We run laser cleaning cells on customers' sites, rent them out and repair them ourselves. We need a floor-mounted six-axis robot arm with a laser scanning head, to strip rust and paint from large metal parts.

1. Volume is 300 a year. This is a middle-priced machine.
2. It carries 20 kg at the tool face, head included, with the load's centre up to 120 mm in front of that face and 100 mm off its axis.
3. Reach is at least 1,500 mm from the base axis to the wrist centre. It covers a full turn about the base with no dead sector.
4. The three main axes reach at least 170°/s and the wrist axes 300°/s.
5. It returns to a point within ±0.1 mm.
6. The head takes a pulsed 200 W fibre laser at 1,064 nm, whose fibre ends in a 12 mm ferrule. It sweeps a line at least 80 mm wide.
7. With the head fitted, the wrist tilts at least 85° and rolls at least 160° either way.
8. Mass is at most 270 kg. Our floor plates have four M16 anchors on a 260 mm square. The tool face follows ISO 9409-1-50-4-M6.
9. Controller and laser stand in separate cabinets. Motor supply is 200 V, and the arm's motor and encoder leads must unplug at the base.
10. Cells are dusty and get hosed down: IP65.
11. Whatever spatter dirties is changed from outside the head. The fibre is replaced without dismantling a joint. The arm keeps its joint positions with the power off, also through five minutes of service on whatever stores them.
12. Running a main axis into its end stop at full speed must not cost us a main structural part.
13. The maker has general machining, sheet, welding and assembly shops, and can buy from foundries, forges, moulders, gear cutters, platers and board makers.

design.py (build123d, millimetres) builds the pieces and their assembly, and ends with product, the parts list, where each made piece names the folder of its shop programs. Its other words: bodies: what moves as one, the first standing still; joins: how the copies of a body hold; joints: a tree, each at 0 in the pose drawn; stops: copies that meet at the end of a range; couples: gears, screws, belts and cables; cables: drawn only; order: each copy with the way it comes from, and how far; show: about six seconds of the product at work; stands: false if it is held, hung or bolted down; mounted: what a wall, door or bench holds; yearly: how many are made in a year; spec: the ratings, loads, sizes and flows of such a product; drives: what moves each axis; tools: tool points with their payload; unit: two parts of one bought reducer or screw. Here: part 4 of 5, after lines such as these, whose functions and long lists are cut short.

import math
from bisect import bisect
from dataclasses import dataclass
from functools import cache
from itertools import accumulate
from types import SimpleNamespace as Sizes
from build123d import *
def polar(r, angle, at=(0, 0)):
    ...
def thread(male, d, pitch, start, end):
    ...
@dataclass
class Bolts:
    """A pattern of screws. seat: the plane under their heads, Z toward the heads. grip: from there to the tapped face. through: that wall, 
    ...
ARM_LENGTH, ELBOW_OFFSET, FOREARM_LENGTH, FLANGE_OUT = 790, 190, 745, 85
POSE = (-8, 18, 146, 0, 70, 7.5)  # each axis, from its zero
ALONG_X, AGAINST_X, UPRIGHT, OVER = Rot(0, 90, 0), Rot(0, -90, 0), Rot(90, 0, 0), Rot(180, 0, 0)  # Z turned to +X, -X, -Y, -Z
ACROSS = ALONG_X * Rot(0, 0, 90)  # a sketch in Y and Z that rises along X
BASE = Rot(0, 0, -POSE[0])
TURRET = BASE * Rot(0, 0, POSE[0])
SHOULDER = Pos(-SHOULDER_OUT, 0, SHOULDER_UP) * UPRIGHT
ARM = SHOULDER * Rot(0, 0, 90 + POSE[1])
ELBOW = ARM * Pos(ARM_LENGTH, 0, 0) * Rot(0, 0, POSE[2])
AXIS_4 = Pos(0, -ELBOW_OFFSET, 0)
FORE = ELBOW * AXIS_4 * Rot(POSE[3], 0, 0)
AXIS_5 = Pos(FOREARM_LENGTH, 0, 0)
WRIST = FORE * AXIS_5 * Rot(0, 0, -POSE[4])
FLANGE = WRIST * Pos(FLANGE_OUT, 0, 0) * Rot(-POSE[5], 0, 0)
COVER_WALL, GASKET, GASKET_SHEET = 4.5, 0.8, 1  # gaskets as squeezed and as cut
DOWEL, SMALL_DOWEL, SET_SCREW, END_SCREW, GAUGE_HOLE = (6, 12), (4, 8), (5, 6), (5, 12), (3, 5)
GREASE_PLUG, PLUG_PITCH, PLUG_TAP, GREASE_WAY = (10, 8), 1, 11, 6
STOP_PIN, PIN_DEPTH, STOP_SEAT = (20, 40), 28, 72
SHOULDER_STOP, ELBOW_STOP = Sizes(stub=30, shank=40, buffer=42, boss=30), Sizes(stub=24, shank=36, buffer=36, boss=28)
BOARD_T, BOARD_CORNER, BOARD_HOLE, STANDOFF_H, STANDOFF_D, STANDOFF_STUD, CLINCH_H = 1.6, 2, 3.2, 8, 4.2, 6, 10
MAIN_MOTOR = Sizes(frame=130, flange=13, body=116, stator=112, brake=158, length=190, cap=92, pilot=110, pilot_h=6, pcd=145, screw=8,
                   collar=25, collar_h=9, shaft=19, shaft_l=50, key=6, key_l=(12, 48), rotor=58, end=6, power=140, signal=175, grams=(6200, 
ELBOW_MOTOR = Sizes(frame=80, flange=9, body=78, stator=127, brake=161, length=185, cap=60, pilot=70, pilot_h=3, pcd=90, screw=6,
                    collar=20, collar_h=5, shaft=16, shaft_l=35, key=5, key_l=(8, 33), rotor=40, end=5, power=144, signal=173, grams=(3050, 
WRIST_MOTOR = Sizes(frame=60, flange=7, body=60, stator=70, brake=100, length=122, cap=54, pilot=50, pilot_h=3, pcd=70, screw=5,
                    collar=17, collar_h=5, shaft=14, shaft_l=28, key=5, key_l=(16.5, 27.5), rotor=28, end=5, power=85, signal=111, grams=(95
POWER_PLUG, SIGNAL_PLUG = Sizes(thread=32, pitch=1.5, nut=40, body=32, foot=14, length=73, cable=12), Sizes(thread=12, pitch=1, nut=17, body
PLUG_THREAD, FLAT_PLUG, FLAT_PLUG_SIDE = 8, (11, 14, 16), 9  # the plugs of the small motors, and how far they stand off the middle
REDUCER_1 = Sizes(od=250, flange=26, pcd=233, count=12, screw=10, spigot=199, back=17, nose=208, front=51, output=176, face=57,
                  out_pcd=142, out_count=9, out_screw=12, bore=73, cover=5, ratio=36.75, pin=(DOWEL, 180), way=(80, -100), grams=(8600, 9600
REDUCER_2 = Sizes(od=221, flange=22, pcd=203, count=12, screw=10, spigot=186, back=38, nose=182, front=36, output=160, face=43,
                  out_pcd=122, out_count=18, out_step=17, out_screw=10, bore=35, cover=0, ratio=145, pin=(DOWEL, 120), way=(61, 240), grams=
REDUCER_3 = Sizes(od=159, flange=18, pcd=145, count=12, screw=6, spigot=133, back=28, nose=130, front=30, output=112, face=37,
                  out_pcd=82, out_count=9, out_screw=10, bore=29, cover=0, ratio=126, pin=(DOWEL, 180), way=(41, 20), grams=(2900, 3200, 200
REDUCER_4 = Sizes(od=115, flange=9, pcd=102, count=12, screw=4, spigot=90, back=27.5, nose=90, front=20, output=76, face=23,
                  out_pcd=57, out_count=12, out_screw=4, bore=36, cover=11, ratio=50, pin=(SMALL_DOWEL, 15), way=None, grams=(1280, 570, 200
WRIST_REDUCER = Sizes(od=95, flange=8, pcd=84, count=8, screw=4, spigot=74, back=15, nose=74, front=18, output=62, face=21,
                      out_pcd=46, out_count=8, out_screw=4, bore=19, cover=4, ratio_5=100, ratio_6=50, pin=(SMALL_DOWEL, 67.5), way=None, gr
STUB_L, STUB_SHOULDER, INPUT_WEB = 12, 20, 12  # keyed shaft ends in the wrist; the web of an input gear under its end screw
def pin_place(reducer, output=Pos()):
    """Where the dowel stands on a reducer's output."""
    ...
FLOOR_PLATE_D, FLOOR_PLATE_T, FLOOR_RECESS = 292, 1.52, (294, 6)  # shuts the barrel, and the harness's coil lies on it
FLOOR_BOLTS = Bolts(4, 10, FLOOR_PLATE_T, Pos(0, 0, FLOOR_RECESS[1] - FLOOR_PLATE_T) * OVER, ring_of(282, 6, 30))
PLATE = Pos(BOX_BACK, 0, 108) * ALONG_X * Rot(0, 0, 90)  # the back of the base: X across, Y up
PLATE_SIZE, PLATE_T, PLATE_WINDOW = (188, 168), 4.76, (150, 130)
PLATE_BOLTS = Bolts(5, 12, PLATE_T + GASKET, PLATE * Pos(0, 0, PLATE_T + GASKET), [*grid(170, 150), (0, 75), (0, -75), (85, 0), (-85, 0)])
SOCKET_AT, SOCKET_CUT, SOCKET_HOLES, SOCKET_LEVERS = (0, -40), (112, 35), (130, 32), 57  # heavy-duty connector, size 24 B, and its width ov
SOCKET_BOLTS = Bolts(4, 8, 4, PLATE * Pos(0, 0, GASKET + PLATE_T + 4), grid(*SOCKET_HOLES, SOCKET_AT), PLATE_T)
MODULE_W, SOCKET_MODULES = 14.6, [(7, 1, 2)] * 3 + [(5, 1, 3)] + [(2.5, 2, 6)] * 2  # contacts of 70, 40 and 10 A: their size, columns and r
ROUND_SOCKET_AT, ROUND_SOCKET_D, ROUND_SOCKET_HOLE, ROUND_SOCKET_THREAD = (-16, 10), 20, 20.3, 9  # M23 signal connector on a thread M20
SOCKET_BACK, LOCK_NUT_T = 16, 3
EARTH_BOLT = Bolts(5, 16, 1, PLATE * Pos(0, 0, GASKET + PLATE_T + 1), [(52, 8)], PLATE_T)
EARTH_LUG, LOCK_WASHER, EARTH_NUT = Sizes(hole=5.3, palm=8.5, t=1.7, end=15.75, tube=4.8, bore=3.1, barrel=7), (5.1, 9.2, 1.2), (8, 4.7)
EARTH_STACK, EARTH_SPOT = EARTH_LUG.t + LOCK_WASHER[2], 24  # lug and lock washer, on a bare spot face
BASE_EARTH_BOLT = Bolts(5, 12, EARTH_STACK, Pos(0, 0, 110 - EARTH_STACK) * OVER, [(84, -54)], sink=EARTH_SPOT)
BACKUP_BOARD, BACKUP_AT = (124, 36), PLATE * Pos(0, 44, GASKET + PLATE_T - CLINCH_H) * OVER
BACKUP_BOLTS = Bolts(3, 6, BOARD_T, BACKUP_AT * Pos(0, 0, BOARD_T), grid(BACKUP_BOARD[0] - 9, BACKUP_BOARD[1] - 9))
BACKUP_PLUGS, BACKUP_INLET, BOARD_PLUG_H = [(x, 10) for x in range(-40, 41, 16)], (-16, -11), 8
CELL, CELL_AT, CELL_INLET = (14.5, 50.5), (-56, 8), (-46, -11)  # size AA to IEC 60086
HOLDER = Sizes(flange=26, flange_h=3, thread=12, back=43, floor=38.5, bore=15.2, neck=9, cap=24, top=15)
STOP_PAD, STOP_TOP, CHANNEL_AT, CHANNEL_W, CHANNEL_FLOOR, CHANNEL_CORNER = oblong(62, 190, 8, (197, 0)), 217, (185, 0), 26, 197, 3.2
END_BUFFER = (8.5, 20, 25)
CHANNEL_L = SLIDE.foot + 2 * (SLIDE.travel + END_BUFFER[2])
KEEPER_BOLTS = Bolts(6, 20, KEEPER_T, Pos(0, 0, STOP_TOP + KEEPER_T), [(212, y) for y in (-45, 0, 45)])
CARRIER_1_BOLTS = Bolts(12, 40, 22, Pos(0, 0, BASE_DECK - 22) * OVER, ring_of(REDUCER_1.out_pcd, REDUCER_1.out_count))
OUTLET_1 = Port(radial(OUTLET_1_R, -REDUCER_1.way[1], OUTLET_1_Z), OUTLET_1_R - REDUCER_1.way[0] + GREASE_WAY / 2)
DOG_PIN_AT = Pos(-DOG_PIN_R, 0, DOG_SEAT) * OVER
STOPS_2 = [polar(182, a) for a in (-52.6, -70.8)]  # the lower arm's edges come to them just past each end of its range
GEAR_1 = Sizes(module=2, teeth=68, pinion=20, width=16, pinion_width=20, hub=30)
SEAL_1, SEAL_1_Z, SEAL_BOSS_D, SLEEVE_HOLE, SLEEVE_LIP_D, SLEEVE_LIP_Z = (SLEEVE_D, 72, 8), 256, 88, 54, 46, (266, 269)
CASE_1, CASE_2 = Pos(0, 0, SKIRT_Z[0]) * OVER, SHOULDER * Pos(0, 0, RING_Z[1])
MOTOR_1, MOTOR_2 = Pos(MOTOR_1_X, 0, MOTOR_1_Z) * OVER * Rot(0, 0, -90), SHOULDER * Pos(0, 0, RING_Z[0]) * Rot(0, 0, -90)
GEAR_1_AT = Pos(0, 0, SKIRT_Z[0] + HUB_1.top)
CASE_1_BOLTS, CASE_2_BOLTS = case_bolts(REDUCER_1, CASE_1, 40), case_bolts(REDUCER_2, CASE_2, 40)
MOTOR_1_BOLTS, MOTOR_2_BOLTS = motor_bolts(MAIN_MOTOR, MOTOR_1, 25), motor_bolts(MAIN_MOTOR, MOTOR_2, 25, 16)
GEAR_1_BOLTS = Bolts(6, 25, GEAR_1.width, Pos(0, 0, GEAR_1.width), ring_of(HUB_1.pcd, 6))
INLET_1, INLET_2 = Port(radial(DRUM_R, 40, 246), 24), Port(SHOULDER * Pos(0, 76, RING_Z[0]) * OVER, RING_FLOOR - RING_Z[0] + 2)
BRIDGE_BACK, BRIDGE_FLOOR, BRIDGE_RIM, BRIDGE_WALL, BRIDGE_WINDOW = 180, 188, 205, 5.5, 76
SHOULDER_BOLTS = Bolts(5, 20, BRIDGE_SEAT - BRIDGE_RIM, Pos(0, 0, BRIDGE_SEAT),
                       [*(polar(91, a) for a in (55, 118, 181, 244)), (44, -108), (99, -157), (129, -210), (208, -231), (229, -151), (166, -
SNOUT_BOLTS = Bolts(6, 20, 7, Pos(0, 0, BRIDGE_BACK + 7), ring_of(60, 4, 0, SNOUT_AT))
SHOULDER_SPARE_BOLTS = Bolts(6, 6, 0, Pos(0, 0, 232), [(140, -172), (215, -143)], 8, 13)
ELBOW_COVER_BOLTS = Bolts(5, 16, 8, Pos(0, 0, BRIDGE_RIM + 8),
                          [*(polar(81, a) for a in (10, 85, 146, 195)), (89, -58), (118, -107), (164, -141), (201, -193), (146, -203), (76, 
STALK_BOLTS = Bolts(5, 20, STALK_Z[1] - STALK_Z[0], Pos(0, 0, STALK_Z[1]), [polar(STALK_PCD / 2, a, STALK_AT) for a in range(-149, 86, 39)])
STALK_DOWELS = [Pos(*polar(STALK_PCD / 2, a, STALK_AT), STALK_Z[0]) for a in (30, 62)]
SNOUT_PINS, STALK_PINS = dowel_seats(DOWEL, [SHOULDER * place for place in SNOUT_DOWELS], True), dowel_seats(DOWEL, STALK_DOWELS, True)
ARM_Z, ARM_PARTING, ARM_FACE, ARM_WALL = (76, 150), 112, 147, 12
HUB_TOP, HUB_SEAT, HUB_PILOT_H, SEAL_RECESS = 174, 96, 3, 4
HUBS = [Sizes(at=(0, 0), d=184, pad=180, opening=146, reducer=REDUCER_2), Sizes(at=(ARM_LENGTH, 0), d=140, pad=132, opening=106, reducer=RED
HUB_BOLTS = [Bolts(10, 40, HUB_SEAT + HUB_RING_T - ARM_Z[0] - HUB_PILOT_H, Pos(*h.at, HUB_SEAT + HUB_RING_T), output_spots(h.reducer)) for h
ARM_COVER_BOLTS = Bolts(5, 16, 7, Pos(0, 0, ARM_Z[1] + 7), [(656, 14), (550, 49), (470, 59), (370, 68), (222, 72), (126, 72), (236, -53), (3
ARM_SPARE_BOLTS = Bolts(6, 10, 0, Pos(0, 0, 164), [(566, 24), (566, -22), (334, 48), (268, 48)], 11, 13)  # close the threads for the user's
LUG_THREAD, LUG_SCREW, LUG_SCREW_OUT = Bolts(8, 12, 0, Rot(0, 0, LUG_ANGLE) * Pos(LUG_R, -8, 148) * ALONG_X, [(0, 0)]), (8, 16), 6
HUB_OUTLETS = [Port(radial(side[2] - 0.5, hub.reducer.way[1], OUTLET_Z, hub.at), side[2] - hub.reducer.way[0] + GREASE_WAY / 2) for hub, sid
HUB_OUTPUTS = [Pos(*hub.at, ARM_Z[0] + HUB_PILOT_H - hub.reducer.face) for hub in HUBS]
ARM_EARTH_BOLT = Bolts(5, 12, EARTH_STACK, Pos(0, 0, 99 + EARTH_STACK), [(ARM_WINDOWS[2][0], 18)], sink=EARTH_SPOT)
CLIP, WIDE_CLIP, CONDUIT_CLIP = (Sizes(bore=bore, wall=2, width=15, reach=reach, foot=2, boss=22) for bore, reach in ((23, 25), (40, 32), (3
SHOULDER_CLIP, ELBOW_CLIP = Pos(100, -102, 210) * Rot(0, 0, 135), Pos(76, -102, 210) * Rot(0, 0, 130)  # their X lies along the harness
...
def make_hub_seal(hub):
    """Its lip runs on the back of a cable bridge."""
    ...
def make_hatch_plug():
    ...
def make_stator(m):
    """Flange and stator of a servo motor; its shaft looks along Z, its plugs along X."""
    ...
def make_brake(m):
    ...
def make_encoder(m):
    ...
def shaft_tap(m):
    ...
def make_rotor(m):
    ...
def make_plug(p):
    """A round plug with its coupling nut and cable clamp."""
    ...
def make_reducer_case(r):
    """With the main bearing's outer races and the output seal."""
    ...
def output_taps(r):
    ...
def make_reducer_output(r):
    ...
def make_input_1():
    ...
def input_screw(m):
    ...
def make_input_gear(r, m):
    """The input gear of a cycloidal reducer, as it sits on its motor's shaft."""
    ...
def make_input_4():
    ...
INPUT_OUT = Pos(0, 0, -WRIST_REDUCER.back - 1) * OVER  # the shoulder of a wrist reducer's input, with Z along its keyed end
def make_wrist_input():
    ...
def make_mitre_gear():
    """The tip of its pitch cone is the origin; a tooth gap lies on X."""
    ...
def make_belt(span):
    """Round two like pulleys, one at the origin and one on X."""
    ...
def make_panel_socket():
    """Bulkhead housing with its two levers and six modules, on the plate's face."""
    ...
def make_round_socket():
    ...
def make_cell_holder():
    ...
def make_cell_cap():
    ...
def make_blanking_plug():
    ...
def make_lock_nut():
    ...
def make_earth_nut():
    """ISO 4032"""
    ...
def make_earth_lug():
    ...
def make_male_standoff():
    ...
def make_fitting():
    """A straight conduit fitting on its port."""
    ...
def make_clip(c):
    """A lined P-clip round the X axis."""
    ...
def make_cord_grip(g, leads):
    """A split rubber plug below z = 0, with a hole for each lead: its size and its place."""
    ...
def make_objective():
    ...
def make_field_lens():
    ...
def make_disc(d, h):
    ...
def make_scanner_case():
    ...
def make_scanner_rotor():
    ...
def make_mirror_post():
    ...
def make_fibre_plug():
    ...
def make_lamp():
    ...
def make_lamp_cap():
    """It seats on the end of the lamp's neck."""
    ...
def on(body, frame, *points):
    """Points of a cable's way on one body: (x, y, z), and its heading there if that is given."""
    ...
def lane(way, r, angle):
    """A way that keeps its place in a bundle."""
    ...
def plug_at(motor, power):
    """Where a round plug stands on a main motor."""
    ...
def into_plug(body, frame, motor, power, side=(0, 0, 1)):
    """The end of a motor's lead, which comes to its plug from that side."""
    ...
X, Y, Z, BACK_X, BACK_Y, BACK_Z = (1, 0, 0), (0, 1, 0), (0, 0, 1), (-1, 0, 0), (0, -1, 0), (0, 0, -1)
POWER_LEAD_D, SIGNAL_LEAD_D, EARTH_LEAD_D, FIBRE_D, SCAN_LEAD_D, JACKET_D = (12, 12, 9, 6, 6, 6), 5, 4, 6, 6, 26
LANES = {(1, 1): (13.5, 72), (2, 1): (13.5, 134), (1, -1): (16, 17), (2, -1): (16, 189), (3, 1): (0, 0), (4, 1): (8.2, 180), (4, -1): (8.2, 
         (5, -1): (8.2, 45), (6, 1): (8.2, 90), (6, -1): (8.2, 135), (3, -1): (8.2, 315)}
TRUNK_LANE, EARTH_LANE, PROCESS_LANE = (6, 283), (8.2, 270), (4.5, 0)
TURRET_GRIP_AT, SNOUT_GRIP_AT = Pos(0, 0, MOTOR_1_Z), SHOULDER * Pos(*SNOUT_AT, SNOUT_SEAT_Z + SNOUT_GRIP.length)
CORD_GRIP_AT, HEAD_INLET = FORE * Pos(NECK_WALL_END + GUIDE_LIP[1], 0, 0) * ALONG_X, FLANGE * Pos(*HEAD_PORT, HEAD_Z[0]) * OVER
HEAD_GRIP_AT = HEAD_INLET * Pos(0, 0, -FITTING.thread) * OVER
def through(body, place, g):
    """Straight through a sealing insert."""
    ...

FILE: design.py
# A metre of the harness lies coiled in the base between its clip there and that on the turret's neck, and shares the twist of axis 1: 180 degrees a metre.
# The coil's angle, radius and height, from the clip on:
COIL = [(-90, 98, 77), (-135, 108, 73), (-180, 110, 64), (-225, 110, 52), (-270, 110, 40), (-315, 110, 31), (-360, 108, 27), (-405, 98, 27), (-450, 80, 28), (-495, 54, 36),
        (-540, 27, 62), (-585, 9, 96)]
RISER = [*on("base", BASE * BASE_CLIP, (9, 0, 0, *BACK_X), (-9, 0, 0, *BACK_X)), *on("base", BASE, *((*polar(r, a), z) for a, r, z in COIL), (0, 0, 138, *Z)),
         *through("turret", TURRET_GRIP_AT, TURRET_GRIP), *on("turret", NECK_CLIP, (-WIDE_CLIP.width / 2, 0, 0, *BACK_X))]
IN_SLEEVE, OVER_DECK = lane(RISER, *TRUNK_LANE), [*on("turret", TURRET, (3, -15, 324), (13, -43, 335), (27, -76, 317), (34, -112, 297)), *through("turret", SNOUT_GRIP_AT, SNOUT_GRIP)]
TO_ARM = [*IN_SLEEVE, *OVER_DECK, *on("turret", SHOULDER, (175, -189, 196.5), (152.5, -162, 210, -1, 1.1, 0)), *on("turret", SHOULDER * SHOULDER_CLIP, (0, 0, 0, *X)),
          *on("turret", SHOULDER, (32, -33, 212, -1, 1, 0)), *on("lower arm", ARM, (46, 0, 122, *X), (140, 0, 113)), *on("lower arm", ARM * ARM_CLIPS[0], (9, 0, 0, *X))]
TRUNK = [*TO_ARM, *on("lower arm", ARM, (*ARM_CLIPS[1].position, *X), (650, 0, 113), (ARM_LENGTH - 34, 0, 126, 2, 0, 1)),
         *on("elbow", ELBOW, (26, -38, 211, 2, -3, 0)), *on("elbow", ELBOW * ELBOW_CLIP, (0, 0, 0, *BACK_X)),
         *on("elbow", ELBOW, (112, -140, 210), (143, -160, 209), (165, -176, 196), (173, -182, 168, *BACK_Z), (168, -182, 92, *BACK_Z))]
# The wrist's leads lie in a loop under the elbow cap before they enter the guide, and share the twist of axis 4 over 0.8 metres
GUIDE = [*on("elbow", ELBOW * AXIS_4, (154, -8, 54, -2, -1.3, -2), (108, -20, 34), (22, 6, 31, -3, 1, 0), (-8, 16, 0, *BACK_Z), (22, 6, -31, 3, -1, 0), (108, -16, -34), (150, -8, -14), (186, 0, 0, *X)),
         *through("forearm", CORD_GRIP_AT, CORD_GRIP)]

# The conduit comes from the laser's cabinet and stays outside the arm, on the far side of the motors: a loop on the floor for axis 1, one between the posts for axis 2,
# and one from the arm's post to the motor cup for axis 3
CONDUIT = [*on("base", BASE * BOX_CLIP, (CONDUIT_CLIP.width / 2, 0, 0, *BACK_X), (-CONDUIT_CLIP.width / 2, 0, 0, *BACK_X)),
           *on("base", TURRET, (49, 252, 36), (82, 335, 18), (182, 413, 19), (348, 481, 17), (510, 394, 35)), *on("turret", TURRET, (445, 253, 143), (272, 237, 214), (101, 240, 298)),
           *on("turret", SHOULDER * post_clip(TURRET_POST), (0, 0, 0, *BACK_X)), *on("turret", TURRET, (38, 363, 545), (118, 402, 617)),
           *on("lower arm", ARM, (121, -375, -362), (212, -348, -291), (281, -266, -253)), *on("lower arm", ARM * post_clip(ARM_POST), (0, 0, 0, *BACK_X)),
           *on("lower arm", ARM, (505, -262, -254), (607, -334, -267), (730, -340, -282)), *on("elbow", ELBOW, (-149, 194, -284), (-75, 94, -269)),
           *on("elbow", ELBOW * CUP_CLAMP, (0, 0, CLAMP_H, *BACK_Y)), *on("elbow", ELBOW, (-3, -90, -224), (-46, -148, -180), (-71, -182, -106), (-47, -228, -35), (24, -271, -6)),
           *[point for clamp in ELBOW_CLAMPS for point in on("elbow", ELBOW * clamp, (0, 0, CLAMP_H, *BACK_Y))],
           *on("elbow", ELBOW, (212, -284, -3), (273, -308, -4)), *on("forearm", FORE, (309, -122, 1), (342, -115, 9), (395, -92, 21)),
           *[point for clamp in FORE_CLAMPS for point in on("forearm", FORE * clamp, (0, 0, CLAMP_H, *BACK_Y))],
           *on("forearm", FORE, (545, -81, 11), (583, -85, -26), (599, -105, -91)),
           *on("tool", FLANGE, (5, -180, -232), (39, -165, -291), (60, -131, -317), (73, -86, -319), (77, -48, -295), (77, -27, -256)),
           *on("tool", HEAD_INLET, (0, 0, FITTING.hex_h + FITTING.socket_l, *BACK_Z), (0, 0, FITTING.hex_h + 2, *BACK_Z))]
PLATE_FACE, BACKUP_PLACE, PLUG_TOP = BASE * PLATE * Pos(0, 0, GASKET + PLATE_T), BASE * BACKUP_AT, BOARD_T + BOARD_PLUG_H
# The earth lugs of the connector plate, the base and the lower arm; each lies on bare metal, with its barrel along X
EARTH_LUGS = [BASE * PLATE * Pos(*EARTH_BOLT.spots[0], GASKET) * Rot(0, 180, 0), BASE * BASE_EARTH_BOLT.places[0] * Pos(0, 0, -EARTH_STACK),
              ARM * ARM_EARTH_BOLT.places[0] * Pos(0, 0, -EARTH_STACK) * Rot(0, 0, 180)]
CELL_PLACE = PLATE_FACE * Pos(*CELL_AT)
WRIST_MOTORS = {s: FORE * MOTOR_PLATE_AT[s] * WRIST_MOTOR_TURN for s in SIDE}


def from_socket(x, y=0):
    return on("base", PLATE_FACE * Pos(*SOCKET_AT), (x, y, -SOCKET_BACK, *BACK_Z))


def motor_lead(axis, power):
    """From the base to one motor: its power and brake, or its encoder."""
    s = 1 if power else -1
    if power:
        start = from_socket(MODULE_W * (3.5 - axis))
    else:
        x, y = BACKUP_PLUGS[-axis]
        start = on("base", BACKUP_PLACE, (x, y, PLUG_TOP, *Z), (x, y + 7, PLUG_TOP + 16), (x, y + 24, PLUG_TOP + 23, *Y), (0.7 * x, y + 58, PLUG_TOP + 50))
    if axis < 3:
        points = {(1, 1): [(8, 22, 330), (11, 58, 349), (26, 133, 333), (59, 185, 348), (80, 191, 383), (87, 175, 408)], (1, -1): [(17, 11, 328), (22, 64, 376), (45, 119, 421), (77, 118, 448)],
                  (2, 1): [(-7, 22, 330), (-10, 62, 346), (-24, 116, 317), (-68, 142, 279), (-112, 156, 282), (-141, 160, 311)],
                  (2, -1): [(-16, 12, 330), (-20, 58, 353), (-33, 119, 331), (-64, 156, 276), (-129, 170, 300), (-135, 184, 358)]}[axis, s]
        return [*start, *lane(RISER, *LANES[axis, s]), *on("turret", TURRET, *points), *into_plug("turret", (MOTOR_1, MOTOR_2)[axis - 1], MAIN_MOTOR, power)]
    way = [*start, *lane(TRUNK, *LANES[axis, s])]
    if axis == 3:
        x = s * FLAT_PLUG_SIDE
        points = [(156, -186 + 4 * s, 42), (112, -192 + 4 * s, 12), (54 + x, -178, -2), (14 + x, -132, -24), (x, -75, -26, *Y), (x, -53.5, -35), (x, -44.5, -57, *BACK_Z)]
        return [*way, *on("elbow", ELBOW, *points), *into_plug("elbow", ELBOW * MOTOR_3, ELBOW_MOTOR, power)]
    if axis == 4:
        points = [(148, -183, 62), (116, -180, 42)] if power else [(148, -174, 62), (98, -166, 48)]
        return [*way, *on("elbow", ELBOW, *points), *into_plug("elbow", ELBOW * GEAR_CASE_AT * MOTOR_4, WRIST_MOTOR, power, Y)]
    way += lane(GUIDE, GRIP_LANE, 180 * (axis - 5) + 90 * (not power))
    z = MOTOR_PAD_Z - (WRIST_MOTOR.power if power else WRIST_MOTOR.signal)
    if axis == 6:  # a loop beside the motor lets it be plugged outside its window
        turn = [(420 + x, 43 * s, h - z - 21) for x, h in (polar(21, a) for a in range(-90, 91, 45))]
        loop = [(344, 20 * s, -z / 2 - 12), (390, 41 * s, -z - 40), *turn, (396, 43 * s, -z, *BACK_X), (377, 35 * s, -z)]
        return [*way, *on("forearm", FORE, *loop), *into_plug("forearm", WRIST_MOTORS[-1], WRIST_MOTOR, power, (0, s, 0))]
    return [*way, *on("forearm", FORE, (326, -9 * s, z / 6), (376, -35 * s, z - 4, *X), (452, -36 * s, z, *X)), *into_plug("forearm", WRIST_MOTORS[1], WRIST_MOTOR, power, (0, s, 0))]


def earth_lead(k):
    """From the socket's earth terminals to one of the lugs."""
    way = [from_socket(0, 12) + on("base", PLATE_FACE, (0, -22, -29), (2, -6, -31), (14, 6, -15)), from_socket(-48, 10), from_socket(-48, -10) + lane(TO_ARM, *EARTH_LANE)][k]
    return [*way, *on("lower arm" if k == 2 else "base", EARTH_LUGS[k], (EARTH_LUG.end, 0, EARTH_LUG.tube / 2 + 0.1, *BACK_X))]


def process_lead(fibre):
    """Through the conduit into the head."""
    r, angle = PROCESS_LANE
    way = lane([*CONDUIT, *through("tool", HEAD_GRIP_AT, HEAD_GRIP)[1:]], r, angle + 180 * (not fibre))
    if not fibre:
        return [*way, *on("tool", FLANGE, (82, -20, -72), (72, 4, -36)), *on("tool", FLANGE * DRIVER_AT, (*DRIVER_PLUGS["supply"], PLUG_TOP, *BACK_Z))]
    (_, start, ahead), (_, end, _) = way[-1], *on("tool", FLANGE * BARREL_AT, (0, 0, -FIBRE_PLUG_L))
    return [*way, ("tool", (start + end) / 2, ahead * -1 + (end - start).normalized() * 2 * ahead.dot((end - start).normalized())), ("tool", end, ahead)]


MOTOR_LEADS = {(axis, power): (POWER_LEAD_D[axis - 1] if power else SIGNAL_LEAD_D, motor_lead(axis, power)) for axis in range(1, 7) for power in (True, False)}
EARTH_LEADS, PROCESS_LEADS = [(EARTH_LEAD_D, earth_lead(k)) for k in range(3)], [(FIBRE_D, process_lead(True)), (SCAN_LEAD_D, process_lead(False))]


def insert(place, g):
    """A sealing insert where it stands, with a hole for each lead that passes it."""
    leads = [*MOTOR_LEADS.values(), *EARTH_LEADS, *PROCESS_LEADS]
    spots = [(d, (place.inverse() * Pos(at)).position) for d, way in leads for _, at, _ in way]
    return place * make_cord_grip(g, [(d, p.X, p.Y) for d, p in spots if abs(p.Z - g.collar_h) < 0.01 and math.hypot(p.X, p.Y) < g.bore / 2])


# ================================================================ where the pieces stand
ROTOR_1, ROTOR_4 = MOTOR_1 * Rot(0, 0, 180 / GEAR_1.pinion), ELBOW * GEAR_CASE_AT * MOTOR_4 * Rot(0, 0, 180 / GEAR_4.pinion)
TOOL = FLANGE * ACROSS
OUTPUTS = {1: BASE * CASE_1, 2: ARM * HUB_OUTPUTS[0], 3: ARM * HUB_OUTPUTS[1], 4: FORE * AXIS_4.inverse() * CASE_4, 5: WRIST * WRIST_OUTPUT, 6: TOOL * TOOL_OUTPUT}
REDUCERS = {1: REDUCER_1, 2: REDUCER_2, 3: REDUCER_3, 4: REDUCER_4, 5: WRIST_REDUCER, 6: WRIST_REDUCER}
OUTPUT_PINS = [pin_place(r, OUTPUTS[axis]) * Pos(0, 0, -r.pin[0][1] / 2) for axis, r in REDUCERS.items()]
DOWELS = [*OUTPUT_PINS[:3], *(place * Pos(0, 0, -DOWEL[1] / 2) for place in (*SNOUT_PINS.places, *(ELBOW * at for at in STALK_DOWELS), TOOL * Pos(*TOOL_DOWEL_AT),
                                                                             *(TOOL * Pos(*at, ADAPTER_T) for at in HEAD_DOWELS)))]
SLIDE_AT = BASE * Pos(*CHANNEL_AT, CHANNEL_FLOOR)
END_BUFFERS = [SLIDE_AT * Pos(0, s * CHANNEL_L / 2, END_BUFFER[1] / 2) * Rot(90 * s, 0, 0) for s in (-1, 1)]
BUFFERS = [*(SHOULDER * Pos(*at, STOP_SEAT) for at in STOPS_2), ELBOW * Pos(*STOP_3, STOP_SEAT)]
CROSS = FORE * AXIS_5 * OVER  # along the cross shaft, from the wrist's middle
SHAFT_AT = CROSS * Pos(0, 0, sum(CROSS_SHAFT_Z) / 2)
INPUT_5 = FORE * CASE_5 * INPUT_OUT
INPUT_6 = WRIST * CASE_6 * Rot(0, 0, POSE[4] + 180 / MITRE.teeth)
MITRES = [CROSS, INPUT_6 * Pos(0, 0, -SEAT_6)]
KEYS = [*(SHAFT_AT * end for end in SHAFT_ENDS), *(place * Pos(0, 0, STUB_L - SHAFT_END) for place in (INPUT_5, INPUT_6 * INPUT_OUT))]
SUPPORTS = [FORE * ACROSS * Pos(0, 0, NOSE_RING.end - SUPPORT[2]), CROSS * Pos(0, 0, WRIST_HALF)]
MOTOR_PULLEYS = [WRIST_MOTORS[s] * Pos(0, 0, WRIST_MOTOR.collar_h) for s in SIDE]
WRIST_PULLEYS = [FORE * AXIS_5 * SIDE[s] * Pos(0, 0, CROSS_SHAFT_Z[1]) for s in SIDE]
PULLEY_ENDS = [FORE * SIDE[s] * Pos(FOREARM_LENGTH - span, 0, PULLEY_END) for s in SIDE for span in (BELT_SPAN[s], 0)]
UNDER_COVER = (GASKET - GASKET_SHEET) / 2
CLAMPS = [*(ELBOW * clamp for clamp in ELBOW_CLAMPS), *(FORE * clamp for clamp in FORE_CLAMPS), ELBOW * CUP_CLAMP]
POST_CLIPS = [SHOULDER * post_clip(TURRET_POST), ARM * post_clip(ARM_POST)]
LUG_SCREW_AT = ARM * LUG_THREAD.places[0] * Pos(0, 0, LUG_SCREW_OUT)
LENS = FLANGE * LENS_RING_AT
GREASE_PLUGS = [frame * port.place * Pos(0, 0, -0.5) for frame, ports in
                ((BASE, [OUTLET_1]), (TURRET, [INLET_1, INLET_2]), (ARM, HUB_OUTLETS), (ELBOW, [INLET_3]), (ELBOW * GEAR_CASE_AT, GEAR_CASE_PORTS), (WRIST, WRIST_PORTS)) for port in ports]
SET_SCREWS = [frame * b.places[0] * Pos(0, 0, SET_SCREW[1] - b.through) for frame, b in
              ((ROTOR_1, PINION_1_SET), (ROTOR_4, PINION_4_SET), *((FLANGE, b) for b in BLOCK_SETS), (FLANGE * BARREL_AT, BARREL_SET))]
MEMBRANES = [FORE * SIDE[s] * Pos(sum(x for x, _ in VENTS) / len(VENTS), s * sum(y for _, y in VENTS) / len(VENTS), PANEL_LEVELS[-1][0] - COVER_WALL - MEMBRANE[1]) for s in SIDE]
MITRE_SCREW = Bolts(*END_SCREW, MITRE.web + SHIM[2], Pos(0, 0, MITRE.back - STUB_L - MITRE.web) * OVER, [(0, 0)])
PULLEY_SCREW = end_screw(-1, 1 + END_DISC_T)

# Screws go in with thread locker, which also closes the threads that pass through a wall. Flange faces without a gasket get an anaerobic sealant, which leaves them metal on metal
# Every cap screw: its body, the frame that its pattern stands in, and the pattern
SCREWS = {
    "Plate screw": ("base", BASE, PLATE_BOLTS), "Socket screw": ("base", BASE, SOCKET_BOLTS), "Earth screw": ("base", BASE, EARTH_BOLT),
    "Backup board screw": ("base", BASE, BACKUP_BOLTS), "Output bolt 1": ("base", BASE, CARRIER_1_BOLTS), "Base clip screw": ("base", BASE, BASE_CLIP_BOLT),
    "Keeper screw": ("base", BASE, KEEPER_BOLTS), "Base earth screw": ("base", BASE, BASE_EARTH_BOLT), "Box clip screw": ("base", BASE, BOX_CLIP_BOLT),
    "Floor screw": ("base", BASE, FLOOR_BOLTS), "Neck clip screw": ("turret", TURRET, NECK_CLIP_BOLT),
    "Turret post screw": ("turret", SHOULDER, post_bolts(TURRET_POST)), "Turret post clip screw": ("turret", SHOULDER, post_clip_bolt(TURRET_POST)),
    "Case bolt 1": ("turret", TURRET, CASE_1_BOLTS), "Case bolt 2": ("turret", TURRET, CASE_2_BOLTS), "Motor bolt 1": ("turret", TURRET, MOTOR_1_BOLTS),
    "Motor bolt 2": ("turret", TURRET, MOTOR_2_BOLTS), "Snout screw": ("turret", SHOULDER, SNOUT_BOLTS), "Shoulder blanking screw": ("turret", SHOULDER, SHOULDER_SPARE_BOLTS),
    "Shoulder cover screw": ("turret", SHOULDER, SHOULDER_BOLTS), "Centre gear screw": ("centre gear", GEAR_1_AT, GEAR_1_BOLTS),
    "Input screw 2": ("rotor 2", MOTOR_2, input_screw(MAIN_MOTOR)), "Input screw 3": ("rotor 3", ELBOW * MOTOR_3, input_screw(ELBOW_MOTOR)),
    **{f"Output bolt {k + 2}": ("lower arm", ARM, bolts) for k, bolts in enumerate(HUB_BOLTS)},
    "Arm cover screw": ("lower arm", ARM, ARM_COVER_BOLTS), "Arm blanking screw": ("lower arm", ARM, ARM_SPARE_BOLTS),
    "Arm earth screw": ("lower arm", ARM, ARM_EARTH_BOLT), "Arm post screw": ("lower arm", ARM, post_bolts(ARM_POST)),
    "Arm post clip screw": ("lower arm", ARM, post_clip_bolt(ARM_POST)), "Cup clamp screw": ("elbow", ELBOW, CUP_CLAMP_BOLTS),
    "Case bolt 3": ("elbow", ELBOW, CASE_3_BOLTS), "Motor bolt 3": ("elbow", ELBOW, MOTOR_3_BOLTS), "Cup screw": ("elbow", ELBOW, CUP_BOLTS),
    "Case screw 4": ("elbow", ELBOW, CASE_4_BOLTS), "Gear case screw": ("elbow", ELBOW * GEAR_CASE_AT, GEAR_CASE_BOLTS),
    "Motor screw 4": ("elbow", ELBOW * GEAR_CASE_AT, MOTOR_4_BOLTS), "Elbow cap screw": ("elbow", ELBOW * SEAM, CAP_BOLTS), "Stalk screw": ("elbow", ELBOW, STALK_BOLTS),
    "Elbow cover screw": ("elbow", ELBOW, ELBOW_COVER_BOLTS), "Elbow clamp screw": ("elbow", ELBOW, ELBOW_CLAMP_BOLTS),
    "Shoulder clip screw": ("turret", SHOULDER, SHOULDER_CLIP_BOLT), "Arm clip screw": ("lower arm", ARM, ARM_CLIP_BOLTS), "Elbow clip screw": ("elbow", ELBOW, ELBOW_CLIP_BOLT),
    "Gear screw 4": ("gear 4", ELBOW * GEAR_4_AT, GEAR_4_BOLTS), "Nose ring screw": ("elbow", ELBOW * NOSE_RING_AT, NOSE_RING_BOLTS),
    "Output screw 4": ("forearm", FORE, FORE_BOLTS), "Case screw 5": ("forearm", FORE, CASE_5_BOLTS), "Forearm clamp screw": ("forearm", FORE, FORE_CLAMP_BOLTS),
    "Motor screw 5": ("forearm", FORE * MOTOR_PLATE_AT[1], WRIST_MOTOR_BOLTS), "Motor screw 6": ("forearm", FORE * MOTOR_PLATE_AT[-1], WRIST_MOTOR_BOLTS),
    "Tension screw 5": ("forearm", FORE, MOTOR_PLATE_BOLTS[1]), "Tension screw 6": ("forearm", FORE, MOTOR_PLATE_BOLTS[-1]),
    "Near cover screw": ("forearm", FORE, CHEEK_BOLTS[1]), "Far cover screw": ("forearm", FORE, CHEEK_BOLTS[-1]),
    "Near blanking screw": ("forearm", FORE, CHEEK_SPARE_BOLTS[1]), "Far blanking screw": ("forearm", FORE, CHEEK_SPARE_BOLTS[-1]),
    "Near panel screw": ("forearm", FORE, PANEL_SPARE_BOLTS[1]), "Far panel screw": ("forearm", FORE, PANEL_SPARE_BOLTS[-1]),
    "Motor pulley screw 5": ("rotor 5", PULLEY_ENDS[0], PULLEY_SCREW), "Wrist pulley screw 5": ("input 5", PULLEY_ENDS[1], PULLEY_SCREW),
    "Motor pulley screw 6": ("rotor 6", PULLEY_ENDS[2], PULLEY_SCREW), "Wrist pulley screw 6": ("cross shaft", PULLEY_ENDS[3], PULLEY_SCREW),
    "Shaft mitre screw": ("cross shaft", MITRES[0], MITRE_SCREW), "Input mitre screw": ("input 6", MITRES[1], MITRE_SCREW),
    "Output screw 5": ("wrist", WRIST, OUTPUT_5_BOLTS), "Carrier screw": ("wrist", WRIST * OVER, CARRIER_BOLTS), "Case screw 6": ("wrist", WRIST, CASE_6_BOLTS),

    "Output screw 6": ("tool", TOOL, TOOL_BOLTS), "Adapter screw": ("tool", TOOL, ADAPTER_BOLTS), "Head screw": ("tool", FLANGE, HEAD_BOLTS),
    "Block screw": ("tool", FLANGE, BLOCK_BOLTS), "Driver board screw": ("tool", FLANGE, DRIVER_BOLTS),
    "Front plate screw": ("tool", FLANGE, FRONT_PLATE_BOLTS), "Side plate screw": ("tool", FLANGE, SIDE_PLATE_BOLTS),
}
# Every motor: its size, where it stands, where its rotor stands, and the body that carries it
MOTORS = {1: (MAIN_MOTOR, MOTOR_1, ROTOR_1, "turret"), 2: (MAIN_MOTOR, MOTOR_2, MOTOR_2, "turret"), 3: (ELBOW_MOTOR, ELBOW * MOTOR_3, ELBOW * MOTOR_3, "elbow"),
          4: (WRIST_MOTOR, ELBOW * GEAR_CASE_AT * MOTOR_4, ROTOR_4, "elbow"), 5: (WRIST_MOTOR, WRIST_MOTORS[1], WRIST_MOTORS[1], "forearm"),
          6: (WRIST_MOTOR, WRIST_MOTORS[-1], WRIST_MOTORS[-1], "forearm")}
MOTOR_KINDS = {"Main": (1, 2), "Elbow": (3,), "Wrist": (4, 5, 6)}
MOTOR_PARTS = {"stator": make_stator, "brake": make_brake, "encoder": make_encoder, "rotor": make_rotor}


def screws(name):
    _, frame, bolts = SCREWS[name]
    return [frame * place * make_screw(bolts.d, bolts.length) for place in bolts.places]


def motors(kind, part):
    piece = MOTOR_PARTS[part](MOTORS[MOTOR_KINDS[kind][0]][0])
    return [MOTORS[axis][2 if part == "rotor" else 1] * piece for axis in MOTOR_KINDS[kind]]


def several(piece, places):
    return [place * piece for place in places]


if __name__ == "__main__":
    assembly = Compound(children=[
        # base
        BASE * make_base(),  # Base-1
        BASE * make_cable_sleeve(),  # Cable sleeve-1
        BASE * PLATE * Pos(0, 0, UNDER_COVER) * make_plate_gasket(),  # Plate gasket-1
        BASE * PLATE * Pos(0, 0, GASKET) * make_connector_plate(),  # Connector plate-1
        PLATE_FACE * Pos(*SOCKET_AT) * make_panel_socket(),  # Panel socket-1
        PLATE_FACE * Pos(*ROUND_SOCKET_AT) * make_round_socket(),  # Encoder socket-1
        *several(make_lock_nut(), [PLATE_FACE * Pos(*at, -PLATE_T - LOCK_NUT_T) for at in (ROUND_SOCKET_AT, CELL_AT)]),  # Lock nut
        CELL_PLACE * make_cell_holder(),  # Cell holder-1
        CELL_PLACE * Pos(0, 0, -HOLDER.floor) * make_disc(*CELL),  # Cell-1
        CELL_PLACE * make_cell_cap(),  # Cell cap-1
        *several(make_ring(BACKUP_BOLTS.d, STANDOFF_D, CLINCH_H), [PLATE_FACE * Pos(*at) * OVER for at in STANDOFF_SPOTS]),  # Clinch stand-off
        BASE * BACKUP_AT * make_backup_board(),  # Backup board-1
        *screws("Plate screw"),  # Plate screw
        *screws("Socket screw"),  # Socket screw
        *screws("Earth screw"),  # Earth screw
        *several(make_earth_lug(), EARTH_LUGS),  # Earth lug
        *several(make_ring(*LOCK_WASHER), [lug * Pos(0, 0, EARTH_LUG.t) for lug in EARTH_LUGS]),  # Earth lock washer
        EARTH_LUGS[0] * Pos(0, 0, EARTH_STACK) * make_earth_nut(),  # Earth nut-1
        *screws("Base earth screw"),  # Base earth screw
        *screws("Arm earth screw"),  # Arm earth screw
        *screws("Backup board screw"),  # Backup board screw
        BASE * Pos(0, 0, FLOOR_RECESS[1]) * OVER * make_floor_plate(),  # Floor plate-1
        *screws("Floor screw"),  # Floor screw
        # stops and dowels
        SLIDE_AT * make_stop_slide(),  # Stop slide-1
        BASE * Pos(0, 0, STOP_TOP) * make_stop_keeper(),  # Stop keeper-1
        *screws("Keeper screw"),  # Keeper screw
        *several(make_ring(*END_BUFFER), END_BUFFERS),  # End buffer
        DOG_PIN_AT * Pos(0, 0, -PIN_DEPTH) * make_dowel(*STOP_PIN),  # Stop pin-1
        *several(make_shoulder_pin(), BUFFERS[:2]),  # Shoulder pin
        *several(make_buffer(SHOULDER_STOP), BUFFERS[:2]),  # Shoulder buffer
        BUFFERS[2] * make_elbow_pin(),  # Elbow pin-1
        BUFFERS[2] * make_buffer(ELBOW_STOP),  # Elbow buffer-1
        LUG_SCREW_AT * make_headless(*LUG_SCREW, 4),  # Lug screw-1
        *several(make_dowel(*DOWEL), DOWELS),  # Dowel
        *several(make_dowel(*SMALL_DOWEL), OUTPUT_PINS[3:]),  # Small dowel
        # motors
        *motors("Main", "stator"),  # Main motor stator
        *motors("Main", "brake"),  # Main motor brake
        *motors("Main", "encoder"),  # Main motor encoder
        *motors("Main", "rotor"),  # Main motor rotor
        *motors("Elbow", "stator"),  # Elbow motor stator
        *motors("Elbow", "brake"),  # Elbow motor brake
        *motors("Elbow", "encoder"),  # Elbow motor encoder
        *motors("Elbow", "rotor"),  # Elbow motor rotor
        *motors("Wrist", "stator"),  # Wrist motor stator
        *motors("Wrist", "brake"),  # Wrist motor brake
        *motors("Wrist", "encoder"),  # Wrist motor encoder
        *motors("Wrist", "rotor"),  # Wrist motor rotor
        *several(make_plug(POWER_PLUG), [at * plug_at(MAIN_MOTOR, True) for at in (MOTOR_1, MOTOR_2)]),  # Power plug
        *several(make_plug(SIGNAL_PLUG), [at * plug_at(MAIN_MOTOR, False) for at in (MOTOR_1, MOTOR_2)]),  # Encoder plug
        *several(make_headless(*SET_SCREW, 2.5), SET_SCREWS),  # Set screw
        *several(make_headless(*GREASE_PLUG, 5), GREASE_PLUGS),  # Grease plug
        # axis 1
        TURRET * make_turret(),  # Turret-1
        CASE_1 * make_reducer_case(REDUCER_1),  # Reducer 1 case-1
        OUTPUTS[1] * make_reducer_output(REDUCER_1),  # Reducer 1 output-1
        CASE_1 * make_input_1(),  # Reducer 1 input-1
        GEAR_1_AT * make_centre_gear(),  # Centre gear-1
        ROTOR_1 * make_pinion_1(),  # Pinion 1-1
        Pos(0, 0, SEAL_1_Z + SEAL_1[2]) * OVER * make_shaft_seal(*SEAL_1),  # Sleeve seal-1
        *screws("Output bolt 1"),  # Output bolt 1
        *screws("Case bolt 1"),  # Case bolt 1
        *screws("Centre gear screw"),  # Centre gear screw
        *screws("Motor bolt 1"),  # Motor bolt 1
        # axis 2
        CASE_2 * make_reducer_case(REDUCER_2),  # Reducer 2 case-1
        OUTPUTS[2] * make_reducer_output(REDUCER_2),  # Reducer 2 output-1
        MOTOR_2 * make_input_gear(REDUCER_2, MAIN_MOTOR),  # Reducer 2 input-1
        ARM * make_lower_arm(),  # Lower arm-1
        ARM * Pos(0, 0, ARM_Z[1] + UNDER_COVER) * make_arm_gasket(),  # Arm gasket-1
        ARM * make_arm_cover(),  # Arm cover-1
        ARM * Pos(*HUBS[0].at, HUB_TOP - SEAL_RECESS) * make_hub_seal(HUBS[0]),  # Shoulder seal-1
        SHOULDER * make_shoulder_bridge(),  # Shoulder bridge-1
        SHOULDER * Pos(0, 0, BRIDGE_RIM + UNDER_COVER) * make_shoulder_gasket(),  # Shoulder gasket-1
        SHOULDER * make_shoulder_cover(),  # Shoulder cover-1
        *screws("Case bolt 2"),  # Case bolt 2
        *screws("Motor bolt 2"),  # Motor bolt 2
        *screws("Input screw 2"),  # Input screw 2
        ARM * Pos(*HUBS[0].at, HUB_SEAT) * make_shoulder_ring(),  # Shoulder ring-1
        *screws("Output bolt 2"),  # Output bolt 2
        *screws("Arm cover screw"),  # Arm cover screw
        *screws("Arm blanking screw"),  # Arm blanking screw
        *screws("Snout screw"),  # Snout screw
        *screws("Shoulder cover screw"),  # Shoulder cover screw
        *screws("Shoulder blanking screw"),  # Shoulder blanking screw
        # axis 3
        ELBOW * make_elbow_housing(),  # Elbow housing-1
        ELBOW * CASE_3 * make_reducer_case(REDUCER_3),  # Reducer 3 case-1
        OUTPUTS[3] * make_reducer_output(REDUCER_3),  # Reducer 3 output-1
        ELBOW * MOTOR_3 * make_input_gear(REDUCER_3, ELBOW_MOTOR),  # Reducer 3 input-1
        ELBOW * Pos(0, 0, CUP_SEAT - GASKET + UNDER_COVER) * make_cup_gasket(),  # Cup gasket-1
        ELBOW * make_motor_cup(),  # Motor cup-1
        ELBOW * SEAM * Pos(0, 0, UNDER_COVER) * make_cap_gasket(),  # Cap gasket-1
        ELBOW * SEAM * make_elbow_cap(),  # Elbow cap-1
        ARM * Pos(*HUBS[1].at, HUB_TOP - SEAL_RECESS) * make_hub_seal(HUBS[1]),  # Elbow seal-1
        ELBOW * make_elbow_bridge(),  # Elbow bridge-1
        ELBOW * Pos(0, 0, BRIDGE_RIM + UNDER_COVER) * make_elbow_gasket(),  # Elbow gasket-1
        ELBOW * make_elbow_cover(),  # Elbow cover-1
        *screws("Case bolt 3"),  # Case bolt 3
        *screws("Motor bolt 3"),  # Motor bolt 3
        *screws("Input screw 3"),  # Input screw 3
        ARM * Pos(*HUBS[1].at, HUB_SEAT) * make_elbow_ring(),  # Elbow ring-1
        *screws("Output bolt 3"),  # Output bolt 3
        *screws("Cup screw"),  # Cup screw
        *screws("Elbow cap screw"),  # Elbow cap screw
        *screws("Stalk screw"),  # Stalk screw
        *screws("Elbow cover screw"),  # Elbow cover screw
        # axis 4
        ELBOW * CASE_4 * make_reducer_case(REDUCER_4),  # Reducer 4 case-1
        OUTPUTS[4] * make_reducer_output(REDUCER_4),  # Reducer 4 output-1
        ELBOW * CASE_4 * make_input_4(),  # Reducer 4 input-1
        ELBOW * GEAR_4_AT * make_gear_4(),  # Gear 4-1
        ROTOR_4 * make_pinion_4(),  # Pinion 4-1
        ELBOW * GEAR_CASE_AT * make_gear_case(),  # Gear case-1
        ELBOW * GEAR_CASE_AT * make_shaft_seal(*GUIDE_SEAL),  # Guide seal-1
        ELBOW * NOSE_RING_AT * make_nose_ring(),  # Nose ring-1
        *several(make_ring(SUPPORT_RINGS[1], *SUPPORT[1:], 0.4), SUPPORTS),  # Support outer ring
        *several(make_ring(SUPPORT[0], SUPPORT_RINGS[0], SUPPORT[2]), SUPPORTS),  # Support inner ring
        FORE * make_forearm(),  # Forearm-1
        FORE * Pos(NECK_WALL_END + GUIDE_LIP[1], 0, 0) * AGAINST_X * make_cable_guide(),  # Cable guide-1
        FORE * Pos(CROTCH, 0, 0) * ALONG_X * make_hatch_plug(),  # Hatch plug-1
        *several(make_cheek_gasket(), [FORE * SIDE[s] * Pos(0, 0, FORE_RIM + UNDER_COVER) for s in SIDE]),  # Cheek gasket
        *several(make_eye_gasket(), [FORE * SIDE[s] * Pos(*EYE_AT, FORE_RIM + UNDER_COVER) for s in SIDE]),  # Eye gasket
        FORE * make_near_cheek_cover(),  # Near cheek cover-1
        FORE * make_far_cheek_cover(),  # Far cheek cover-1
        *several(make_disc(*MEMBRANE), MEMBRANES),  # Vent membrane
        *screws("Case screw 4"),  # Case screw 4
        *screws("Nose ring screw"),  # Nose ring screw
        *screws("Gear screw 4"),  # Gear screw 4
        *screws("Gear case screw"),  # Gear case screw
        *screws("Motor screw 4"),  # Motor screw 4
        *screws("Output screw 4"),  # Output screw 4
        *screws("Near cover screw"),  # Near cover screw
        *screws("Far cover screw"),  # Far cover screw
        *screws("Near blanking screw"),  # Near blanking screw
        *screws("Far blanking screw"),  # Far blanking screw
        *screws("Near panel screw"),  # Near panel screw
        *screws("Far panel screw"),  # Far panel screw
        # belt drives
        *several(make_motor_plate(), [FORE * MOTOR_PLATE_AT[s] for s in SIDE]),  # Motor plate
        *several(make_motor_pulley(), MOTOR_PULLEYS),  # Motor pulley
        *several(make_wrist_pulley(), WRIST_PULLEYS),  # Wrist pulley
        *several(make_pulley_flange(), PULLEY_ENDS),  # Pulley flange
        PULLEY_ENDS[0] * Pos(0, 0, -PULLEY_W / 2) * make_belt(BELT_SPAN[1]),  # Short belt-1
        PULLEY_ENDS[2] * Pos(0, 0, -PULLEY_W / 2) * make_belt(BELT_SPAN[-1]),  # Long belt-1
        *several(make_ring(5.3, 10, WASHER_T), [place * Pos(0, 0, -WASHER_T) for frame, b in (*((FORE, MOTOR_PLATE_BOLTS[s]) for s in SIDE), (BASE, EARTH_BOLT))
                                               for place in (frame * p for p in b.places)]),  # Washer
        *screws("Motor screw 5"),  # Motor screw 5
        *screws("Motor screw 6"),  # Motor screw 6
        *screws("Tension screw 5"),  # Tension screw 5
        *screws("Tension screw 6"),  # Tension screw 6
        *screws("Motor pulley screw 5"),  # Motor pulley screw 5
        *screws("Motor pulley screw 6"),  # Motor pulley screw 6
        *screws("Wrist pulley screw 5"),  # Wrist pulley screw 5
        *screws("Wrist pulley screw 6"),  # Wrist pulley screw 6
        # axis 5
        WRIST * make_wrist_body(),  # Wrist body-1
        FORE * CASE_5 * make_reducer_case(WRIST_REDUCER),  # Reducer 5 case-1
        OUTPUTS[5] * make_reducer_output(WRIST_REDUCER),  # Reducer 5 output-1
        INPUT_5 * make_wrist_input(),  # Reducer 5 input-1
        WRIST * OVER * make_bearing_carrier(),  # Bearing carrier-1
        *screws("Case screw 5"),  # Case screw 5
        *screws("Output screw 5"),  # Output screw 5
        *screws("Carrier screw"),  # Carrier screw
        # axis 6
        *several(make_ring(CROSS_INNER_D + 0.1, *CROSS_BEARING[1:], 0.3), [CROSS * Pos(0, 0, z) for z in CROSS_BEARING_Z]),  # Cross bearing outer ring
        *several(make_ring(CROSS_BEARING[0], CROSS_INNER_D, CROSS_BEARING[2]), [CROSS * Pos(0, 0, z) for z in CROSS_BEARING_Z]),  # Cross bearing inner ring
        SHAFT_AT * make_cross_shaft(),  # Cross shaft-1
        CROSS * Pos(0, 0, CROSS_SEAL_Z + CROSS_SEAL[2]) * OVER * make_shaft_seal(*CROSS_SEAL),  # Cross seal-1
        *several(make_key(), KEYS),  # Key
        *several(make_ring(*SHIM), [place * Pos(0, 0, MITRE.back) for place in MITRES]),  # Shim
        *several(make_mitre_gear(), MITRES),  # Mitre gear
        WRIST * CASE_6 * make_reducer_case(WRIST_REDUCER),  # Reducer 6 case-1
        OUTPUTS[6] * make_reducer_output(WRIST_REDUCER),  # Reducer 6 output-1
        INPUT_6 * INPUT_OUT * make_wrist_input(),  # Reducer 6 input-1
        TOOL * make_tool_flange(),  # Tool flange-1
        *screws("Shaft mitre screw"),  # Shaft mitre screw
        *screws("Input mitre screw"),  # Input mitre screw
        *screws("Case screw 6"),  # Case screw 6
        *screws("Output screw 6"),  # Output screw 6
        # head
        TOOL * make_adapter(),  # Adapter-1
        FLANGE * make_head_housing(),  # Head housing-1
        TOOL * Pos(0, 0, HEAD_RIM - REBATE) * make_side_gasket(),  # Side gasket-1
        TOOL * Pos(0, 0, HEAD_RIM) * make_side_plate(),  # Side plate-1
        FLANGE * Pos(0, 0, HEAD_FRONT - REBATE) * make_front_gasket(),  # Front gasket-1
        FLANGE * make_front_plate(),  # Front plate-1
        FLANGE * Pos(*LAMP_AT, HEAD_Z[1]) * make_lamp(),  # Emission lamp-1
        FLANGE * Pos(*LAMP_AT, HEAD_Z[1]) * make_lamp_cap(),  # Lamp cap-1
        LENS * Pos(0, 0, UNDER_COVER) * make_lens_gasket(),  # Lens gasket-1
        LENS * make_objective(),  # Objective-1
        LENS * make_field_lens(),  # Field lens-1
        LENS * Pos(0, 0, -FRONT_PLATE_T - OBJECTIVE.lock_t) * make_ring(OBJECTIVE.mount, OBJECTIVE.lock, OBJECTIVE.lock_t),  # Lock ring-1
        LENS * make_lens_ring(),  # Lens ring-1
        *several(make_o_ring(), [LENS * Pos(0, 0, z) for z in (OBJECTIVE.face + O_RING_GAP / 2, WINDOW_SEAT - O_RING_GAP / 2)]),  # O-ring
        LENS * Pos(0, 0, OBJECTIVE.face + O_RING_GAP) * make_disc(WINDOW_D, WINDOW_T),  # Window-1
        FLANGE * make_optics_block(),  # Optics block-1
        FLANGE * BARREL_AT * make_collimator_barrel(),  # Collimator barrel-1
        FLANGE * BARREL_AT * Pos(0, 0, BARREL.length - BARREL.lens_seat) * make_disc(BARREL.lens, 5),  # Collimator lens-1
        FLANGE * BARREL_AT * make_fibre_plug(),  # Fibre plug-1
        FLANGE * MIRROR_POST_AT * make_mirror_post(),  # Fixed mirror-1
        FLANGE * SCANNER_AT * make_scanner_case(),  # Scanner case-1
        FLANGE * SCANNER_AT * make_scanner_rotor(),  # Scanner mirror-1
        *several(make_male_standoff(), [FLANGE * place for place in DRIVER_STUDS.places]),  # Stand-off
        FLANGE * DRIVER_AT * make_driver_board(),  # Driver board-1
        *screws("Adapter screw"),  # Adapter screw
        *several(make_ring(*BONDED_SEAL), [FLANGE * place * Pos(0, 0, -BONDED_SEAL[2]) for place in HEAD_BOLTS.places]),  # Bonded seal
        *screws("Head screw"),  # Head screw
        *screws("Block screw"),  # Block screw
        *screws("Driver board screw"),  # Driver board screw
        *screws("Front plate screw"),  # Front plate screw
        *screws("Side plate screw"),  # Side plate screw
        # harness and conduit
        *several(make_clip(WIDE_CLIP), [BASE * BASE_CLIP, NECK_CLIP]),  # Base clip
        *screws("Base clip screw"),  # Base clip screw
        *screws("Neck clip screw"),  # Neck clip screw
        *several(make_clip(CLIP), [SHOULDER * SHOULDER_CLIP, *(ARM * clip for clip in ARM_CLIPS), ELBOW * ELBOW_CLIP]),  # Harness clip
        *screws("Shoulder clip screw"),  # Shoulder clip screw
        *screws("Arm clip screw"),  # Arm clip screw
        *screws("Elbow clip screw"),  # Elbow clip screw
        insert(TURRET_GRIP_AT, TURRET_GRIP),  # Turret insert-1
        insert(SNOUT_GRIP_AT, SNOUT_GRIP),  # Snout insert-1
        insert(CORD_GRIP_AT, CORD_GRIP),  # Cord grip-1
        insert(HEAD_GRIP_AT, HEAD_GRIP),  # Head insert-1
        HEAD_INLET * make_fitting(),  # Head fitting-1
        FLANGE * SPARE_PORT * make_blanking_plug(),  # Blanking plug-1
        SHOULDER * post_place(TURRET_POST) * make_turret_post(),  # Turret post-1
        ARM * post_place(ARM_POST) * make_arm_post(),  # Arm post-1
        *several(make_clip(CONDUIT_CLIP), [BASE * BOX_CLIP, *POST_CLIPS]),  # Conduit clip
        *screws("Turret post screw"),  # Turret post screw
        *screws("Arm post screw"),  # Arm post screw
        *screws("Box clip screw"),  # Box clip screw
        *screws("Turret post clip screw"),  # Turret post clip screw
        *screws("Arm post clip screw"),  # Arm post clip screw
        *several(make_glide_ring(), [clamp * Pos(0, 0, CLAMP_H) * UPRIGHT for clamp in CLAMPS]),  # Glide ring
        *several(make_clamp_saddle(), CLAMPS),  # Clamp saddle
        *several(make_clamp_cap(), [clamp * Pos(0, 0, CLAMP_H) for clamp in CLAMPS]),  # Clamp cap

        *screws("Elbow clamp screw"),  # Elbow clamp screw
        *screws("Forearm clamp screw"),  # Forearm clamp screw
        *screws("Cup clamp screw"),  # Cup clamp screw
    ])


# ================================================================ the product
WHITE, GREY, BLACK, SILVER = "#e9e3df paint", "#8d9aa6 paint", "black paint", "anodised aluminium"
IRON, CAST, ALU, GEAR_STEEL, STEEL, RUBBER = "ductile iron", "aluminium A356", "aluminium 6061-T6", "case-hardening steel 16MnCr5", "mild steel S235", "rubber NBR"
# The aluminium castings are solution treated and aged to T6 before they are machined
MADE = {
    (IRON, BLACK): ["Base"], (IRON, WHITE): ["Turret"], (CAST, GREY): ["Lower arm"],
    (CAST, WHITE): ["Shoulder bridge", "Shoulder cover", "Arm cover", "Elbow housing", "Elbow cap", "Motor cup", "Elbow bridge", "Elbow cover", "Forearm",
                    "Near cheek cover", "Far cheek cover", "Wrist body"],
    (GEAR_STEEL, "ground steel"): ["Centre gear", "Pinion 1", "Gear 4", "Pinion 4"], ("steel C45", "blackened steel"): ["Cable sleeve", "Cross shaft", "Tool flange", "Stop slide"],
    ("steel C45", "zinc steel"): ["Shoulder pin", "Elbow pin"], ("wear steel 450 HB", "blackened steel"): ["Shoulder ring", "Elbow ring"],
    (STEEL, BLACK): ["Connector plate"], (STEEL, "zinc steel"): ["Motor plate", "Pulley flange", "Stop keeper", "Floor plate"], (ALU, WHITE): ["Nose ring"], ("acetal (POM)", "black plastic"): ["Glide ring"],
    (ALU, SILVER): ["Gear case", "Motor pulley", "Wrist pulley", "Bearing carrier", "Cable guide", "Adapter", "Head housing", "Side plate", "Front plate", "Clamp saddle", "Clamp cap",
                    "Turret post", "Arm post"],
    (ALU, "black anodised aluminium"): ["Lens ring", "Optics block", "Collimator barrel"],
    (RUBBER, "black rubber"): ["Plate gasket", "Shoulder gasket", "Arm gasket", "Elbow gasket", "Cap gasket", "Cup gasket", "Cheek gasket", "Eye gasket", "Lens gasket"],
    ("foam", "black rubber"): ["Side gasket", "Front gasket"], ("FR4", "green plastic"): ["Backup board", "Driver board"],
}


def bought(name, material, finish, grams, *threads, **more):
    return {"bought": name, "material": material, "finish": finish, "grams": grams, **({"threads": list(threads)} if threads else {}), **more}


def along_z(male, d, pitch, z0, z1, frame=Pos()):
    return thread(male, d, pitch, frame * Pos(0, 0, z0), frame * Pos(0, 0, z1))


def motor_pieces(kind, name):
    m = MOTORS[MOTOR_KINDS[kind][0]][0]
    sockets = [[along_z(True, p.thread, p.pitch, 0, PLUG_THREAD, plug_at(m, p is POWER_PLUG))] * (m is MAIN_MOTOR) for p in (POWER_PLUG, SIGNAL_PLUG)]
    paint = WHITE if m is MAIN_MOTOR else BLACK
    return {f"{kind} motor {part}": bought(name, "steel", finish, grams, *threads) for part, finish, grams, threads in
            zip(MOTOR_PARTS, (paint, paint, paint, "bright steel"), m.grams, ([], *sockets, shaft_tap(m).threads(Pos())))}


def reducer_pieces(axis, r, name, case=(), inlet=()):
    return {f"Reducer {axis} {part}": bought(name, "alloy steel", finish, grams, *threads) for part, finish, grams, threads in
            zip(("case", "output", "input"), ("grey steel", "bright steel", "bright steel"), r.grams, (case, output_taps(r).threads(Pos()), inlet))}


def copies(*names):
    """Copies by name; a name alone is the first, or all of them for a screw, and a count stands for the first so many."""
    listed = []
    for name in names:
        name, count = name if isinstance(name, tuple) else (name, len(SCREWS[name][2].spots) if name in SCREWS else 1)
        listed += [name] if name.rpartition("-")[2].isdigit() else [f"{name}-{k + 1}" for k in range(count)]
    return listed


def motor_copies(axis, *parts):
    return [f"{kind} motor {part}-{axes.index(axis) + 1}" for kind, axes in MOTOR_KINDS.items() if axis in axes for part in parts or MOTOR_PARTS]


def reducer_copies(axis):
    return [f"Reducer {axis} {part}" for part in ("case", "output", "input")]


def body(name, *names):
    cases = [copy for axis, motor in MOTORS.items() if motor[3] == name for copy in motor_copies(axis, "stator", "brake", "encoder")]
    rotor = motor_copies(int(name[-1]), "rotor") if name.startswith("rotor") else []
    return name, copies(*names, *cases, *rotor, *(screw for screw, (owner, _, _) in SCREWS.items() if owner == name))


def heading(frame, way=Z):
    return [round(v, 5) for v in (frame * Pos(way)).position - frame.position]


def hinge(name, fixed, moves, frame, way=Z, limits=None, drawn=0):
    return {"name": name, "type": "hinge", "on": fixed, "moves": moves, "at": frame.position, "axis": heading(frame, way), **({"range": [v - drawn for v in limits]} if limits else {})}


def put(frame, way, travel, *names):
    return {"put": [copy for name in names for copy in ([name] if name[0] == "@" else copies(name))], "from": heading(frame, way), "travel": travel}


def tighten(name, travel=120):
    _, frame, bolts = SCREWS[name]
    return put(frame * bolts.seat, Z, travel, name)


def group(name, first, *steps):
    return {"group": name, "steps": [{"put": copies(*first)}, *steps]}


def belt_drive(s, axis, k):
    """The steps that fit one wrist motor with its pulleys and belt."""
    side = FORE * SIDE[s]
    return [group(f"motor {axis}", motor_copies(axis), put(side, Z, 60, f"Motor plate-{k}"), tighten(f"Motor screw {axis}", 150), put(side, Z, 60, f"Motor pulley-{k}")),
            put(side, Z, 240, f"@motor {axis}"), put(side, Z, 80, *(f"Washer-{4 * k - j}" for j in range(4))), tighten(f"Tension screw {axis}"),
            put(side, Z, 60, f"Wrist pulley-{k}"), put(side, Z, 60, ("Short belt", "Long belt")[k - 1]),
            put(side, Z, 60, f"Pulley flange-{2 * k - 1}", f"Pulley flange-{2 * k}"), tighten(f"Motor pulley screw {axis}"), tighten(f"Wrist pulley screw {axis}")]


def cover(frame, name, *gaskets):
    return [put(frame, Z, 100, *gaskets), put(frame, Z, 100, name)]


def cheek_cover(frame, name, k):
    return [put(frame, Z, 100, f"Cheek gasket-{k}", f"Eye gasket-{k}"), group(name.lower(), [name], put(frame, BACK_Z, 60, f"Vent membrane-{k}")), put(frame, Z, 100, f"@{name.lower()}")]


def grease(travel, *numbers):
    return [put(GREASE_PLUGS[k - 1], Z, travel, f"Grease plug-{k}") for k in numbers]


def reducer(axis, *steps):
    """A reducer with the dowel in its output, and what else is fitted to it aside."""
    return group(f"reducer {axis}", reducer_copies(axis), put(OUTPUTS[axis], Z, 20, OUTPUT_DOWELS[axis - 1]), *steps)


def earth(k, travel):
    return [put(EARTH_LUGS[k - 1], Z, travel, f"{name}-{k}") for name in ("Earth lug", "Earth lock washer")]


def aim(angles, scan, seconds, **words):
    return {"move": {**{f"axis {k + 1}": angle for k, angle in enumerate(angles)}, "scan": scan}, "seconds": seconds, **words}


SUPPORT_NAME = "thin section bearing 80 x 100 x 10, radial, 15 kN, sealed"
OBJECTIVE_NAME = "F-theta objective, three elements of fused silica, focal length 160, flat field 100 x 100 for a 10 mm beam at 1064 nm, mount M39 x 1, front thread M56 x 1"
OUTPUT_DOWELS = copies(("Dowel", 3), ("Small dowel", 3))
BRIGHT_SCREWS = ("Stalk screw", "Side plate screw", "Front plate screw", "Elbow clamp screw", "Forearm clamp screw", "Cup clamp screw", "Case bolt 2")
SCREW_CLASS = {**{f"{name} {axis}": " 12.9" for name in ("Output bolt", "Case bolt") for axis in (1, 2, 3)}, "Case bolt 2": " 10.9"}
SCANNER_NAME = "galvanometer scan motor 24 V with position sensor and mirror for a 10 mm beam"
SCAN = 9  # either way; the beam swings twice as far, and the field lens draws a line of 100 mm with it
